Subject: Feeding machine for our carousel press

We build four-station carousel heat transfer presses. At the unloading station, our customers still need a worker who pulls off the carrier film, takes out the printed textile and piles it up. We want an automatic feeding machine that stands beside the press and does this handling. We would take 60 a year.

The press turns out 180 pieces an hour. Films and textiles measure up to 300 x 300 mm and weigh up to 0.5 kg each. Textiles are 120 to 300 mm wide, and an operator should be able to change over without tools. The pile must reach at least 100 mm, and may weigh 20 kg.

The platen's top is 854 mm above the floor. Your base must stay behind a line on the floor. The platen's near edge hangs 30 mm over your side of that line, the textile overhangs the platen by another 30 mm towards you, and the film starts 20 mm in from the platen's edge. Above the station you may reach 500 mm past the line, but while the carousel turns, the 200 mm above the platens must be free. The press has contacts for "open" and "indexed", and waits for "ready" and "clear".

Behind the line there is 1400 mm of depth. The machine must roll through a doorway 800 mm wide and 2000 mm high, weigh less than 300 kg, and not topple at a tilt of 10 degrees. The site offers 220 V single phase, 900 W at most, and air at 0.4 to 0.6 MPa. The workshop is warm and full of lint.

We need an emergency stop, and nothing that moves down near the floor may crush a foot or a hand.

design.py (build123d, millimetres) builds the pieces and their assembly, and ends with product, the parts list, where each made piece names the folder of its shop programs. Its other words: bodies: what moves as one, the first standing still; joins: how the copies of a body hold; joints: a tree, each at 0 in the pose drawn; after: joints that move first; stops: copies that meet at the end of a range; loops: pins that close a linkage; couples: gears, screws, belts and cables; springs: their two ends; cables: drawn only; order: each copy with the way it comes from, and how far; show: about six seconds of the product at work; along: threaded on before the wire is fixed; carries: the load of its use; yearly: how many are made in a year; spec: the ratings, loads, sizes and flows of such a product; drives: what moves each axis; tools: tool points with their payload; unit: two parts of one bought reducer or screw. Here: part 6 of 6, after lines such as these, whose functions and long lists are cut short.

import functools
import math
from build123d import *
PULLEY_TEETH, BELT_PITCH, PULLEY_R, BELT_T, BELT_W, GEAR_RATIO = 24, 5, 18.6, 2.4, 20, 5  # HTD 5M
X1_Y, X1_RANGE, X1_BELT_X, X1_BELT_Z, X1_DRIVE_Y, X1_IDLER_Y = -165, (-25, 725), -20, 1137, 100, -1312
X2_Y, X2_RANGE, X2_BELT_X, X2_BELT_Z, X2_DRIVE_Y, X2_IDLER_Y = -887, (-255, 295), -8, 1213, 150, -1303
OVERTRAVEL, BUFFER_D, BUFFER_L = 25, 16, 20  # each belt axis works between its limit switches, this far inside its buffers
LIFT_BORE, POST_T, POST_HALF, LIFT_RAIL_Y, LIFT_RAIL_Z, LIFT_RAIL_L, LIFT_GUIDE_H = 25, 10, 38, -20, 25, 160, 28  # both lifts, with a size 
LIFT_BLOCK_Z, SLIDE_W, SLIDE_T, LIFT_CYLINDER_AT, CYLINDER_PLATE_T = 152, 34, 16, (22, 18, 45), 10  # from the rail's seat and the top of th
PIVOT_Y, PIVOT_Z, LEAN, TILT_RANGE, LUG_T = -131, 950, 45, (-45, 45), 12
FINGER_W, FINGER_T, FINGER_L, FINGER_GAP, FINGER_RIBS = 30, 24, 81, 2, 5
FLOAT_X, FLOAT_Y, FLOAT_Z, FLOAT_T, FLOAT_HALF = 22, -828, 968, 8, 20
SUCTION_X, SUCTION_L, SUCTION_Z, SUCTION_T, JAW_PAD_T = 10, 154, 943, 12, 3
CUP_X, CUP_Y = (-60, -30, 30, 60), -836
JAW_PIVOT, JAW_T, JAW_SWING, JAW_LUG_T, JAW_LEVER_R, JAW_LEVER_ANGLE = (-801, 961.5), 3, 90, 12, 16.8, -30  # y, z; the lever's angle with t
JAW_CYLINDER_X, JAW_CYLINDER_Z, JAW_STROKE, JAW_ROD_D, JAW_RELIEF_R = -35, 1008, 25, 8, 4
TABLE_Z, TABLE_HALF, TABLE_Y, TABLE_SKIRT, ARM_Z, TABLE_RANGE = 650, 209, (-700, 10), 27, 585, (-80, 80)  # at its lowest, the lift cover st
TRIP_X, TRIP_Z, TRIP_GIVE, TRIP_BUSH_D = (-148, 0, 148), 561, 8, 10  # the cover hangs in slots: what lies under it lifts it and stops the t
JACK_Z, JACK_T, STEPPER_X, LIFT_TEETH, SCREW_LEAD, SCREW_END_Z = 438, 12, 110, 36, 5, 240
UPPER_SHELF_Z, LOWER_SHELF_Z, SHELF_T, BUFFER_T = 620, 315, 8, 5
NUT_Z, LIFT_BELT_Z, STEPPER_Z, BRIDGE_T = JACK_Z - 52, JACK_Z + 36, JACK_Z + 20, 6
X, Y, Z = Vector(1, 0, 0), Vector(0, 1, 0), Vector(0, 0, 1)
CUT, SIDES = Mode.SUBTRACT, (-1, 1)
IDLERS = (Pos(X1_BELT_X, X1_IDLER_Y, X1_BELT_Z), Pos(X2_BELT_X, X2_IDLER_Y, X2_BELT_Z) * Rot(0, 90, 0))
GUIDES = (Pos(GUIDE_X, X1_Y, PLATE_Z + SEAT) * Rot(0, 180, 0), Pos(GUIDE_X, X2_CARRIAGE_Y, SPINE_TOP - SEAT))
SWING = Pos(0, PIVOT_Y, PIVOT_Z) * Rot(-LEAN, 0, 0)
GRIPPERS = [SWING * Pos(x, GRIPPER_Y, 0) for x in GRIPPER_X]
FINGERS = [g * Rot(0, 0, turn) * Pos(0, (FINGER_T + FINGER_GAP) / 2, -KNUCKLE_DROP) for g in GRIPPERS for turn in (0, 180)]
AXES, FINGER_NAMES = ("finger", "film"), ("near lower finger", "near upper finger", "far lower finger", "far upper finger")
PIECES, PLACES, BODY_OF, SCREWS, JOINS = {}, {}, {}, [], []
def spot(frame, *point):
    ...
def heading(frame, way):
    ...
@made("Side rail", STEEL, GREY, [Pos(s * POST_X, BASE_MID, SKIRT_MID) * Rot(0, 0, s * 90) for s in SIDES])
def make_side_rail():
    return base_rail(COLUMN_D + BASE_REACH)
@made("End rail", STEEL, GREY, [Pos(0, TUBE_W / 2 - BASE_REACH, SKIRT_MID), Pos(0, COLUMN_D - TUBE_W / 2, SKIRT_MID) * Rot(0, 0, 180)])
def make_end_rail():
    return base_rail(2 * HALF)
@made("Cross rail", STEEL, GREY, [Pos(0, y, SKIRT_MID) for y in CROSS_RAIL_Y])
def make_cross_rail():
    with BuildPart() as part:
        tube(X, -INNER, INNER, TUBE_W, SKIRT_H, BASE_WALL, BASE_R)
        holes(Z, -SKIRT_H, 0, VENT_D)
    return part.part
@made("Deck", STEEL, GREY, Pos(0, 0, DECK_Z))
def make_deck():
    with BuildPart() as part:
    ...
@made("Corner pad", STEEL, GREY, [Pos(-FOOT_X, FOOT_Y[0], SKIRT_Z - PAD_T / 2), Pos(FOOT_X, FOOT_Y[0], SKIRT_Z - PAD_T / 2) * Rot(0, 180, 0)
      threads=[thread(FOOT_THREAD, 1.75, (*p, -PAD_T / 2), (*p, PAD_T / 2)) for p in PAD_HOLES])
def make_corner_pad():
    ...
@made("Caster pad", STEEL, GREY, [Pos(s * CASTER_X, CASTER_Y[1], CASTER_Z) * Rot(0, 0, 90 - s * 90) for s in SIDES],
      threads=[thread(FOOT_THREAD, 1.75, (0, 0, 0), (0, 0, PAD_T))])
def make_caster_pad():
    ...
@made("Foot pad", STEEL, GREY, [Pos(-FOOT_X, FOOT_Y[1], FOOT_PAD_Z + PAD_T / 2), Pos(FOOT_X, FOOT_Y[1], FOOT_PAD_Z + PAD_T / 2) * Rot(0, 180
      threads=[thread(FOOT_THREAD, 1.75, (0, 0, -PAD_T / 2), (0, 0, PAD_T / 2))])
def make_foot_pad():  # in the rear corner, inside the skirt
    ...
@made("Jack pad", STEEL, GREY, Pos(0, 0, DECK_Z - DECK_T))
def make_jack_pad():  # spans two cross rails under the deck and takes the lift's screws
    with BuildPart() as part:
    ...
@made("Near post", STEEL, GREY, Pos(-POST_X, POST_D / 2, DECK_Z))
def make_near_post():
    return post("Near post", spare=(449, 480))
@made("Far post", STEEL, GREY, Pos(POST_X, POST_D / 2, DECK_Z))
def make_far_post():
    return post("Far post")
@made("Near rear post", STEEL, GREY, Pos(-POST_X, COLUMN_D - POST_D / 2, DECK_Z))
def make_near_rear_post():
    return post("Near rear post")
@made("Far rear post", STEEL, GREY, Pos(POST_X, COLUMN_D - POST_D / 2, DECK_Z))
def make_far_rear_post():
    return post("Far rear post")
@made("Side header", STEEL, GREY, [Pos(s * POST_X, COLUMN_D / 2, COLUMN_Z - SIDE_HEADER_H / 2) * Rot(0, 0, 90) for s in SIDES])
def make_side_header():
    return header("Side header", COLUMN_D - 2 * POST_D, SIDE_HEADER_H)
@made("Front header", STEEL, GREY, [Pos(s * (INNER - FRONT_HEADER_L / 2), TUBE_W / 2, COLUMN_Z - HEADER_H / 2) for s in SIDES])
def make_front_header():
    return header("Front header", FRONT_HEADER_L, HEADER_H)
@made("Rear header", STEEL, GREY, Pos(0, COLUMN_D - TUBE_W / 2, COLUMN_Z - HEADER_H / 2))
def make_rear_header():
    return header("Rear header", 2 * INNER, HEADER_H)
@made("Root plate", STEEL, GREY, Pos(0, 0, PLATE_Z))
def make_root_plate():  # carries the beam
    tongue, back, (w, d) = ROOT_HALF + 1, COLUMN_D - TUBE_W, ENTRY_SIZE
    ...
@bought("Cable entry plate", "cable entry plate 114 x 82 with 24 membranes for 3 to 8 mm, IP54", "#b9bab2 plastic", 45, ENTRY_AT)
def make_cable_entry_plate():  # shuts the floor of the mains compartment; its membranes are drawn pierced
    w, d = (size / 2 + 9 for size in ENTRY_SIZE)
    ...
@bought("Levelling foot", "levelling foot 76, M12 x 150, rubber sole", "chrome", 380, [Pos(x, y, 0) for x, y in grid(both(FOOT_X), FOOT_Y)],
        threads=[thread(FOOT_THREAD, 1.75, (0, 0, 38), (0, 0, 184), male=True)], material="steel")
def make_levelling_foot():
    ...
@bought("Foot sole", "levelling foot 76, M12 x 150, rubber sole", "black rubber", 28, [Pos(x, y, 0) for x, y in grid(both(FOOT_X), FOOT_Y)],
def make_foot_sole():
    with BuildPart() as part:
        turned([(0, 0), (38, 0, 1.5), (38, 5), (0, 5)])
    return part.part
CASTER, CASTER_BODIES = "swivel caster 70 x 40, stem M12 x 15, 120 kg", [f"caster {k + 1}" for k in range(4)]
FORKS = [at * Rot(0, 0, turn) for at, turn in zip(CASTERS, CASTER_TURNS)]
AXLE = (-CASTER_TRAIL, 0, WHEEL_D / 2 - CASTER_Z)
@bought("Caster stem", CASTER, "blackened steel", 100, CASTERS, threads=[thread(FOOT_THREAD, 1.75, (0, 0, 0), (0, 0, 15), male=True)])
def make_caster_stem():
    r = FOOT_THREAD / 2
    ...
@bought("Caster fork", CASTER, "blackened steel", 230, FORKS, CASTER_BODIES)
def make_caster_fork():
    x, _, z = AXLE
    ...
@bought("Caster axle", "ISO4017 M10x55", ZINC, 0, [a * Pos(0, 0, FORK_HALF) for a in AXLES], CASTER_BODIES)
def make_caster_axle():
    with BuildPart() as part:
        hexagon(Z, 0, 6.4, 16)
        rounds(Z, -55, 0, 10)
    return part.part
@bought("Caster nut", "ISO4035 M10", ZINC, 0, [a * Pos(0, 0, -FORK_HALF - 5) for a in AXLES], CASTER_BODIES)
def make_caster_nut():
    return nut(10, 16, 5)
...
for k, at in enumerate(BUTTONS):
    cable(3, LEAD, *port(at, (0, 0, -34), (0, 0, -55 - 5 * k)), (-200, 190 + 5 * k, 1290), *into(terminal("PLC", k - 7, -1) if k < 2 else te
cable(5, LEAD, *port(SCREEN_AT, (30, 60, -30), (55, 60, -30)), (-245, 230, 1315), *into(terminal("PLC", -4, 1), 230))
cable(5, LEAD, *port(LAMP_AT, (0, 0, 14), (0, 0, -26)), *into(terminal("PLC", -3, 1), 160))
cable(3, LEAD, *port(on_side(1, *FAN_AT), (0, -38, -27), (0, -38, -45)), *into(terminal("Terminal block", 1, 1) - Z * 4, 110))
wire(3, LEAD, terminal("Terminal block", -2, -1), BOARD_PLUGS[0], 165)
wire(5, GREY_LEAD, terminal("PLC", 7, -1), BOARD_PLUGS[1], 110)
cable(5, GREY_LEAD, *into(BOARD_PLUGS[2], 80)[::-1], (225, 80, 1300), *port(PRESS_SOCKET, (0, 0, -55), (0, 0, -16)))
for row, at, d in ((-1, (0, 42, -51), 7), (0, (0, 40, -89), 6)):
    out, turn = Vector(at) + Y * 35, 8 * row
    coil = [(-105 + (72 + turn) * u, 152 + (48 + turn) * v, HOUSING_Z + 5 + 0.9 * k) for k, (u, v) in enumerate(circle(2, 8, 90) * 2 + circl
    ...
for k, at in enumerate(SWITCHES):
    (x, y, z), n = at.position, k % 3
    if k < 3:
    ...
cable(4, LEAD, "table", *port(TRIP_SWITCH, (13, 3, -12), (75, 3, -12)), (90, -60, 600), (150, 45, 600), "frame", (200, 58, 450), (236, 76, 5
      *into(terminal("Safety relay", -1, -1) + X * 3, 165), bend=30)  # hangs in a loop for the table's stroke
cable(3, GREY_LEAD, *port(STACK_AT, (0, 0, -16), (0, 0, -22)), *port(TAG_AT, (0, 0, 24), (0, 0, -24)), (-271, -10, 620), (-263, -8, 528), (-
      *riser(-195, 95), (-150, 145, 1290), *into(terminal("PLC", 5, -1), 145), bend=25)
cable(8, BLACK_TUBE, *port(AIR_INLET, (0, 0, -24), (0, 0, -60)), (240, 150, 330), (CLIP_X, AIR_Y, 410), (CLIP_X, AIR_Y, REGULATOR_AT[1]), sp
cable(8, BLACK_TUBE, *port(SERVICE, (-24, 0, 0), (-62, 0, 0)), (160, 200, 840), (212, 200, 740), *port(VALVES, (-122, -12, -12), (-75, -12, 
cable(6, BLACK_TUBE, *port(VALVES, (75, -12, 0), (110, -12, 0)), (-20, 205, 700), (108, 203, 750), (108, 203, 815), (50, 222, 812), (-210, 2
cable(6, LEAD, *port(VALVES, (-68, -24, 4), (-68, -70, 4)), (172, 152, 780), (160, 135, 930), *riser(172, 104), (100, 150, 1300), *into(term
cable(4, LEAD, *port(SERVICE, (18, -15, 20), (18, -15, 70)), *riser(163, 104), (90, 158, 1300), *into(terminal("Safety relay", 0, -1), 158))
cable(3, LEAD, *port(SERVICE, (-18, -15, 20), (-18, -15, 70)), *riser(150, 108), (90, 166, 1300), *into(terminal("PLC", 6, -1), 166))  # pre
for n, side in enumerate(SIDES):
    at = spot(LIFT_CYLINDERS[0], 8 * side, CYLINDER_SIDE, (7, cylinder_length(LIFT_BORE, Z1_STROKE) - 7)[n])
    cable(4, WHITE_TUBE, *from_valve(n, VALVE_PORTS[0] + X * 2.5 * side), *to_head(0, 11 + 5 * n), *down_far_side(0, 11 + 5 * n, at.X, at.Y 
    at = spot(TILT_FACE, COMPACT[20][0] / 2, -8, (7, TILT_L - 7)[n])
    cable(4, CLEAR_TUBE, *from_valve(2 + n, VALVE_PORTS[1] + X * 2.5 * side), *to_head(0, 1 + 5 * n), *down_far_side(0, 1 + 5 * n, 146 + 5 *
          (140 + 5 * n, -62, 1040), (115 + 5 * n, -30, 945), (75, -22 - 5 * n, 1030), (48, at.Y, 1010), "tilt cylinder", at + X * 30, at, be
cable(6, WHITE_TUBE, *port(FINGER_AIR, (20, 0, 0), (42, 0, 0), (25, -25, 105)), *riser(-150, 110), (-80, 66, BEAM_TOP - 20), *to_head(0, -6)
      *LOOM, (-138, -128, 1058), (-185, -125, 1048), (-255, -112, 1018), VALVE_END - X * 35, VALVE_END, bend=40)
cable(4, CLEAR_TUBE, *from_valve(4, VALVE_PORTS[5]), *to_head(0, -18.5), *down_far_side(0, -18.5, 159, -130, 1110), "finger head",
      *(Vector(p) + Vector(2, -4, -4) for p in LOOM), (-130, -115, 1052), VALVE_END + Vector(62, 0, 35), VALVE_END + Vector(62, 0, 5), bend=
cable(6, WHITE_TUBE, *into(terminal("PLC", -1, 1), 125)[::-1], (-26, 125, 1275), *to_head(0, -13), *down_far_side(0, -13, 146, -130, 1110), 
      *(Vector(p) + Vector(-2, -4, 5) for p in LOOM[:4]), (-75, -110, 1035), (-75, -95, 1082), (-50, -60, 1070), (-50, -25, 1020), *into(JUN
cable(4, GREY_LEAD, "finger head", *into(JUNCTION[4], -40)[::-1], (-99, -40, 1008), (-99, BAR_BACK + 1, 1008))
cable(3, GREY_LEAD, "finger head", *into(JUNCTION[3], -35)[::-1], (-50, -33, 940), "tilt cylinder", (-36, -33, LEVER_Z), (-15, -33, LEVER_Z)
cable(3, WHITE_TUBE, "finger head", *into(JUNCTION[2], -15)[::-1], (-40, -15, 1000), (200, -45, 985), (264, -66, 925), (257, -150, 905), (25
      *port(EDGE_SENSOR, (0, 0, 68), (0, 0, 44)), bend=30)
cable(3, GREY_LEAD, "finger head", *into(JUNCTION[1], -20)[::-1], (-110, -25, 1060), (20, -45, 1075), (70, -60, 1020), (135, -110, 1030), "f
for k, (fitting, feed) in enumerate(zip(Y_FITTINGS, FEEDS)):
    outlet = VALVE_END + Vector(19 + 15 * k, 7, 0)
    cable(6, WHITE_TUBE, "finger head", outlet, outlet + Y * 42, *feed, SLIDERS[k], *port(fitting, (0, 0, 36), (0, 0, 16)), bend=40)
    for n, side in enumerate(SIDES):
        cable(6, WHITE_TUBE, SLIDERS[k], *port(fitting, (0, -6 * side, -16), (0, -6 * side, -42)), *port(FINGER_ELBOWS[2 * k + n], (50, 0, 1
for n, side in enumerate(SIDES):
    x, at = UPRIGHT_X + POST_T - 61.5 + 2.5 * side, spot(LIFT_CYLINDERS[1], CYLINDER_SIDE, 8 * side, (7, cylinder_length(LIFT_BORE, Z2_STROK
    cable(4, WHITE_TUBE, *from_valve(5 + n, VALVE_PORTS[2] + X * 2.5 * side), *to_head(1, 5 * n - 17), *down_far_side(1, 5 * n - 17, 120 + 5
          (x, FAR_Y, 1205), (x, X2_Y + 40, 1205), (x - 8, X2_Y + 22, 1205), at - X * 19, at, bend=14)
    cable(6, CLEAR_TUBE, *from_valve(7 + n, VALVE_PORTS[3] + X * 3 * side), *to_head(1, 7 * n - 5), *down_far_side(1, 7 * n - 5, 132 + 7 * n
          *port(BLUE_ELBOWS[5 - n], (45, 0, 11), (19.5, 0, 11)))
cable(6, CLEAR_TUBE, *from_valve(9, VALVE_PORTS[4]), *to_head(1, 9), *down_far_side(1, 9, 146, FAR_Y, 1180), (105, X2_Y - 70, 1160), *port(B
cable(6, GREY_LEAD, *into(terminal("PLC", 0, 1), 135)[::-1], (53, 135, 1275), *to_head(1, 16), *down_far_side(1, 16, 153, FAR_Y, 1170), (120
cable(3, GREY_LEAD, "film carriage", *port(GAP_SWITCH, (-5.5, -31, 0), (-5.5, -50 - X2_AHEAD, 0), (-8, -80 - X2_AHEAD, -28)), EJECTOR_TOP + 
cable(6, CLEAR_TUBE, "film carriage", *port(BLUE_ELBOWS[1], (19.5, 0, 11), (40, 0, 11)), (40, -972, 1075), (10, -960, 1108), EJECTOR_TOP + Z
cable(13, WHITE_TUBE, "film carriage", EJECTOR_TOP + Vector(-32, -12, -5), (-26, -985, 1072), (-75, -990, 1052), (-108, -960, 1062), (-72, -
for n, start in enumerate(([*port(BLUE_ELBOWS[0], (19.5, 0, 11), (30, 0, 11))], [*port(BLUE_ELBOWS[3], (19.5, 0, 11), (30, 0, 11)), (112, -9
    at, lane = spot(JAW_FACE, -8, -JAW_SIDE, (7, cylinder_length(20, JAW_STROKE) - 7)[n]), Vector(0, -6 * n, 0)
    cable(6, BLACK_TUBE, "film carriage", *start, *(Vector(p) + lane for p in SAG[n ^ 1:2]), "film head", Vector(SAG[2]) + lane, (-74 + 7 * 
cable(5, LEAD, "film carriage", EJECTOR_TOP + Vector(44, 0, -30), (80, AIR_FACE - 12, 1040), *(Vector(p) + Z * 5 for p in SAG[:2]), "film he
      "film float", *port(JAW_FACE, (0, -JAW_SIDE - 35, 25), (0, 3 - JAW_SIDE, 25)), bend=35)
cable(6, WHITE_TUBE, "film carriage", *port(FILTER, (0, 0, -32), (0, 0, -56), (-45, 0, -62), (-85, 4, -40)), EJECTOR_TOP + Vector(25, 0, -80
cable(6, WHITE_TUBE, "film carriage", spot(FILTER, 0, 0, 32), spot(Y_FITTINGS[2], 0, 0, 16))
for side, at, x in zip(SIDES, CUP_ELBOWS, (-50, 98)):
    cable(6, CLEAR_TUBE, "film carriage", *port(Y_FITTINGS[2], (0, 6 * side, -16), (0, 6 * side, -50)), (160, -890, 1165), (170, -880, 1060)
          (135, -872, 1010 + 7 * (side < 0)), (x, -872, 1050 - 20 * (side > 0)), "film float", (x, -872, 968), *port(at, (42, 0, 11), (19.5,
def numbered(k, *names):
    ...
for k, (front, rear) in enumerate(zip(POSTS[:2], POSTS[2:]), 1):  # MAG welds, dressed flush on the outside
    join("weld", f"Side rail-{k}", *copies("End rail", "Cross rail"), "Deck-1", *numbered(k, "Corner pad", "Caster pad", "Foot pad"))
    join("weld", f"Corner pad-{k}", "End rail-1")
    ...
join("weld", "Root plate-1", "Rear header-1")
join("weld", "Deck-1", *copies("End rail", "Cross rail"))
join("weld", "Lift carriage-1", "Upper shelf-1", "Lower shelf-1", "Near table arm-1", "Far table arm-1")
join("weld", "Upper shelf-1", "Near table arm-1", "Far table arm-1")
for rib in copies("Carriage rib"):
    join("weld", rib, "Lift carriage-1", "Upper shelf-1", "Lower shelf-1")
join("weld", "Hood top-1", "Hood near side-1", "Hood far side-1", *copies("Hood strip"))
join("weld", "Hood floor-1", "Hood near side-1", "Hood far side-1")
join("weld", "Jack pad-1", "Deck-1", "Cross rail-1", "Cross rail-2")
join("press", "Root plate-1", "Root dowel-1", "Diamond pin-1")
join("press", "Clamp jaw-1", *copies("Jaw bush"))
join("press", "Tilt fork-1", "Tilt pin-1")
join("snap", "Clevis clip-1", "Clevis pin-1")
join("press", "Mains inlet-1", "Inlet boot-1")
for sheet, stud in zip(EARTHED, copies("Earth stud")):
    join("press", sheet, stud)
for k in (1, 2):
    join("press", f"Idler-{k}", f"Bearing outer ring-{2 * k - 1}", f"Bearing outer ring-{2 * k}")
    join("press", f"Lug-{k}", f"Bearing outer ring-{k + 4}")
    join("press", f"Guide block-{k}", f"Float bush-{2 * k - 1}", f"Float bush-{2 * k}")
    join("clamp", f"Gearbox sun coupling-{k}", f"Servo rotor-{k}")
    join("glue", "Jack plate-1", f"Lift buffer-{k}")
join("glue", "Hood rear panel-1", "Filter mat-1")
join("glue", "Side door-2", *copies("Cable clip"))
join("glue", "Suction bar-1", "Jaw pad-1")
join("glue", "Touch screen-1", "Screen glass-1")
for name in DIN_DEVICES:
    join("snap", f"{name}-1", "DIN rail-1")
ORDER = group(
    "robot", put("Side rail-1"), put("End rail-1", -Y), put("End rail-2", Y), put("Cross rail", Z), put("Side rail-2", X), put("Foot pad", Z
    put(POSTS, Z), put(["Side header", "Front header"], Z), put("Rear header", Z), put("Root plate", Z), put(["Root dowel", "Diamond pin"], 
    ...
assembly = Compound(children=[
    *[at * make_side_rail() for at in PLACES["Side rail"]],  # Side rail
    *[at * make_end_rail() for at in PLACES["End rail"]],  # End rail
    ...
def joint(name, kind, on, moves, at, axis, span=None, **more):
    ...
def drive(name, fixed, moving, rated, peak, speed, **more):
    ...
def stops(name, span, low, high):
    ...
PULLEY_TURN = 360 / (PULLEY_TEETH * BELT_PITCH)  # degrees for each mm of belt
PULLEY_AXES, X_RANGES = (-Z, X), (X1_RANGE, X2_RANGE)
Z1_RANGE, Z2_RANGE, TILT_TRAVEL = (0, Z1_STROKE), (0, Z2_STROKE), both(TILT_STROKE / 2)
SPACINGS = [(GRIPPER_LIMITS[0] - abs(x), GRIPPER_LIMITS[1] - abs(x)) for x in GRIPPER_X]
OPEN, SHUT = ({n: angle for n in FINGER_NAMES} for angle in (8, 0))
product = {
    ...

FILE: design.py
    "bodies": {"frame": [], **{b: [c for c in BODY_OF if BODY_OF[c] == b] for b in dict.fromkeys(BODY_OF.values())}},
    "joins": JOINS,

    "joints": [
        *(j for a, guide, pulley, wheel, axis, span in zip(AXES, GUIDES, PULLEYS, IDLERS, PULLEY_AXES, X_RANGES) for j in (
            joint(f"{a} travel", "slide", "frame", f"{a} carriage", guide.position, -Y, span, **({"after": {"film travel": X2_RANGE[1] - OVERTRAVEL}} if a == "finger" else {})),  # both heads work over the platen; the gap switch and a buffer keep them apart
            joint(f"{a} pulley", "hinge", "frame", f"{a} pulley", pulley.position, axis),
            joint(f"{a} rotor", "hinge", "frame", f"{a} rotor", pulley.position, axis),
            joint(f"{a} idler", "hinge", "frame", f"{a} idler", wheel.position, axis))),
        joint("finger lift", "slide", "finger carriage", "finger head", spot(LIFTS[0], 10, LIFT_RAIL_Y, LIFT_BLOCK_Z), -Z, Z1_RANGE),
        joint("finger tilt", "hinge", "finger head", "swing bar", SWING.position, -X, TILT_RANGE),
        joint("tilt cylinder swing", "hinge", "finger head", "tilt cylinder", (0, TILT_EYE_Y, LEVER_Z), X, (-6, 6)),
        joint("tilt stroke", "slide", "tilt cylinder", "tilt rod", (0, PIVOT_Y, LEVER_Z), -Y, TILT_TRAVEL),
        *(joint(f"{name} spacing", "slide", "swing bar", name, spot(at, 0, 0, -10), X * s, span, holds_by=[f"Star knob-{k}", "Slotted bar-1"])
          for k, name, at, s, span in zip((1, 2), SLIDERS, GRIPPERS, SIDES, SPACINGS)),
        *(joint(name, "hinge", SLIDERS[k // 2], name, at.position, heading(at, X), (-0.7, 8.5)) for k, (name, at) in enumerate(zip(FINGER_NAMES, FINGERS))),  # they curl along their length
        joint("film lift", "slide", "film carriage", "film head", spot(LIFTS[1], 10, LIFT_RAIL_Y, LIFT_BLOCK_Z), -Z, Z2_RANGE),
        joint("film float", "slide", "film head", "film float", (FLOAT_X, FLOAT_Y, FRAME_TOP), Z, (0, FLOAT_GIVE)),
        joint("film clamp", "hinge", "film float", "film jaw", JAW_AT.position, -X, (0, JAW_SWING)),
        joint("jaw stroke", "slide", "film float", "jaw rod", JAW_FACE.position, -Z, (0, JAW_STROKE)),
        joint("table lift", "slide", "frame", "table", (0, 0, UPPER_SHELF_Z), Z, TABLE_RANGE),
        joint("trip guard", "slide", "table", "trip guard", (0, CARRIAGE_Y, TRIP_Z), Z, (0, TRIP_GIVE), holds_by="hand"),  # gives to a foot or a hand under it, and falls back
        joint("lift nut", "hinge", "frame", "lift nut", (0, 0, NUT_Z), -Z),
        joint("lift rotor", "hinge", "frame", "lift rotor", (STEPPER_X, 0, STEPPER_Z), -Z),
        *(j for name, fork in zip(CASTER_BODIES, FORKS) for j in (
            joint(f"{name} swivel", "hinge", "frame", name, fork.position, Z),
            joint(f"{name} wheel", "hinge", name, f"{name} wheel", spot(fork, *AXLE), heading(fork, Y)))),
    ],
    "loops": [{"between": ["tilt rod", "swing bar"], "at": [0, PIVOT_Y, LEVER_Z], "axis": [1, 0, 0]},
              {"between": ["jaw rod", "film jaw"], "type": "slot", "at": list(JAW_PIN_AT), "axis": [1, 0, 0], "along": [0, 1, 0]}],
    "couples": [
        *(c for k, a in enumerate(AXES, 1) for c in (
            {"follows": f"{a} pulley", "drive": f"{a} travel", "ratio": PULLEY_TURN, "between": numbered(k, "Drive pulley", "Belt clamp"), "belt": f"{a.title()} belt-1"},
            {"follows": f"{a} idler", "drive": f"{a} pulley", "between": numbered(k, "Idler", "Drive pulley"), "belt": f"{a.title()} belt-1"},
            {"follows": f"{a} rotor", "drive": f"{a} pulley", "ratio": GEAR_RATIO, "between": numbered(k, "Gearbox sun coupling", "Gearbox output shaft"), "unit": True})),
        {"follows": "lift nut", "drive": "table lift", "ratio": 360 / SCREW_LEAD, "between": ["Ball nut-1", "Ball screw-1"], "unit": True},
        {"follows": "lift rotor", "drive": "lift nut", "between": ["Stepper pulley-1", "Nut pulley-1"], "belt": "Lift belt-1"},
    ],
    "stops": [
        *stops("finger travel", X1_RANGE, ("Finger carriage-1", "Stop buffer-2"), ("Finger carriage-1", "Stop buffer-1")),
        *stops("film travel", X2_RANGE, ("Film carriage-1", "Stop buffer-4"), ("Film carriage-1", "Stop buffer-3")),
        *stops("finger lift", Z1_RANGE, *[("Finger lift rod-1", "Finger lift cylinder-1")] * 2),
        *stops("film lift", Z2_RANGE, *[("Film lift rod-1", "Film lift cylinder-1")] * 2),
        *stops("film float", (0, FLOAT_GIVE), ("Spring rod-1", "Guide block-1"), ("Float bar-1", "Head frame-1")),
        *stops("film clamp", (0, JAW_SWING), ("Jaw cylinder rod-1", "Jaw cylinder-1"), ("Clamp jaw-1", "Jaw pad-1")),
        *stops("table lift", TABLE_RANGE, ("Upper shelf-1", "Stop buffer-5"), ("Ball bushing-1", "Lift buffer-1")),
        *stops("trip guard", (0, TRIP_GIVE), *[("Trip bush-2", "Lift carriage-1")] * 2),
        *(s for k, name, span in zip((1, 2), SLIDERS, SPACINGS) for s in stops(f"{name} spacing", span, (f"Slider-{k}", "Tilt lever-1"), (f"Star knob-{k}", "Slotted bar-1"))),
    ],
    "springs": [{"copy": f"Float spring-{k}", "from": ["film float", [x, y, FLOAT_TOP]], "to": ["film head", [x, y, FLOAT_TOP + SPRING_L]]} for k, (x, y) in enumerate(FLOAT_SPRINGS, 1)],
    "drives": [
        *(drive(f"{a} travel", f"Servo stator-{k}", f"Servo rotor-{k}", 150, 450, 1000) for k, a in enumerate(AXES, 1)),  # 0.64 N m x 5 x 0.9 on a radius of 19.1
        drive("finger lift", "Finger lift cylinder-1", "Finger lift rod-1", 206, 247, 300),  # 25 bore at 0.5 and 0.6 MPa, lifting on the side of its rod of 10; it pushes down with 245
        drive("film lift", "Film lift cylinder-1", "Film lift rod-1", 206, 247, 300),
        drive("finger tilt", "Tilt cylinder-1", "Tilt rod-1", 2.8, 3.4, 180),  # 118 N on the rod side, lever of 34.5 at 45 degrees; the 5/3 valve and the check valves hold it between its ends
        *(drive(name, f"Finger base-{k}", f"Soft finger-{k}", 0.5, 0.6, 45) for k, name in enumerate(FINGER_NAMES, 1)),  # 0.1 and 0.12 MPa on a bellows of 500 mm2, 10 from its plain face
        drive("film clamp", "Jaw cylinder-1", "Jaw cylinder rod-1", 2.2, 2.7, 360),  # 157 N on a lever of 14.5 with the jaw shut: 190 N on the film
        drive("table lift", "Stepper stator-1", "Stepper rotor-1", 1200, 2000, 30, brake=True),  # 1.1 N m at 360 rpm on a lead of 5
    ],
    "tools": [{"on": "Soft finger-2", "at": list(spot(FINGERS[1], 0, -9, -FINGER_L + 1)), "payload_kg": 0.5},
              {"on": "Suction bar-1", "at": [SUCTION_X, CUP_Y, SUCTION_Z], "payload_kg": 0.5},
              {"on": "Table top-1", "at": [0, sum(TABLE_Y) / 2, TABLE_Z], "payload_kg": 20}],
    "carries": [{"on": ["Table top-1"], "newtons": 200}],
    # 220 V, 10 A: inlet > isolator > breaker > filter > 24 V supply, and > contactor > the two servo drives (1.6 A, 5.8 A peak each; 7 mm power and 6 mm encoder cable to each motor)
    # 24 V, 10 A from the supply > fuse block: 7.5 A > the contactor's third pole > stepper drive (4 A; 7 mm motor cable, 6 mm encoder and brake cable); 2 A each > PLC, > safety relay,
    #   and by the terminal block > screen, > valves, > sensors, fan (2 W) and interface board
    # Stop button and the lift cover's trip switch (two channels each) > safety relay. At once: quick stop of the three drives, and the dump valve; check valves hold both lifts and the tilt.
    #   After 0.3 s: safe torque off, the contactor, and with it the table's brake. The reset button arms the relay again, through the contactor's mirror contact
    # PLC inputs: start and pause, the relay's state, three drive alarms, pressure switch, nine home and limit switches, stack sensor, and by the two head cables the edge sensor, gap switch, reed switches and vacuum switch;
    #   the limits and the gap switch are also wired through to the drives' own limit inputs
    # PLC outputs, 0.5 A, 21 in use: pulse and direction to the three drives, valve manifold, finger valve, ejector, lamp; the screen has its own cable; the press's handshake passes the interface board to the round socket
    # Earth: inlet > far door and frame, and in the mains cable > isolator > terminal block > rail and electrical plate, frame, hood and its two panels
    # Air, 0.5 MPa: inlet > service unit > six valves > two lifts, tilt, jaw, the cups' ejector and the fingers' ejector; > finger regulator (0.1 MPa) > finger valve > the four fingers
    "cables": CABLES,
    "order": ORDER,
    "show": [
        {"move": {"film travel": 60, "film lift": 85, "finger tilt": 45, **OPEN}, "seconds": 0.6},
        {"move": {"film lift": 90, "film float": 5}, "seconds": 0.15},
        {"move": {"film lift": 0, "film float": 0}, "seconds": 0.4},
        {"move": {"film clamp": 90}, "seconds": 0.3},
        {"move": {"film travel": 260, "finger travel": 640, "finger lift": 80}, "seconds": 1},
        {"move": SHUT, "seconds": 0.25},
        {"move": {"finger travel": 0, "finger lift": 0, "table lift": 25}, "seconds": 1},
        {"move": {"finger tilt": -45, "finger lift": 80, "film travel": -200}, "seconds": 0.7},
        {"move": {**OPEN, "film clamp": 0, "table lift": -70}, "seconds": 0.9},
        {"move": {"finger lift": 0, "finger tilt": 0, "film travel": 0, "table lift": 0, **SHUT}, "seconds": 0.9},
    ],
    "spec": {"size": [None, None, 1780], "grams": 245000, "volts": 220, "watts": 900,
             "flows": [{"of": "air", "bar": 0.85, "in": [SUCTION_X + x, CUP_Y, SUCTION_Z - 1], "out": [SUCTION_X + s * (SUCTION_L / 2 - 8), CUP_Y, SUCTION_Z + 7.5], "bore": 2}
                       for s, x in zip(SIDES, CUP_X[1:3])]},  # below the room's pressure
}
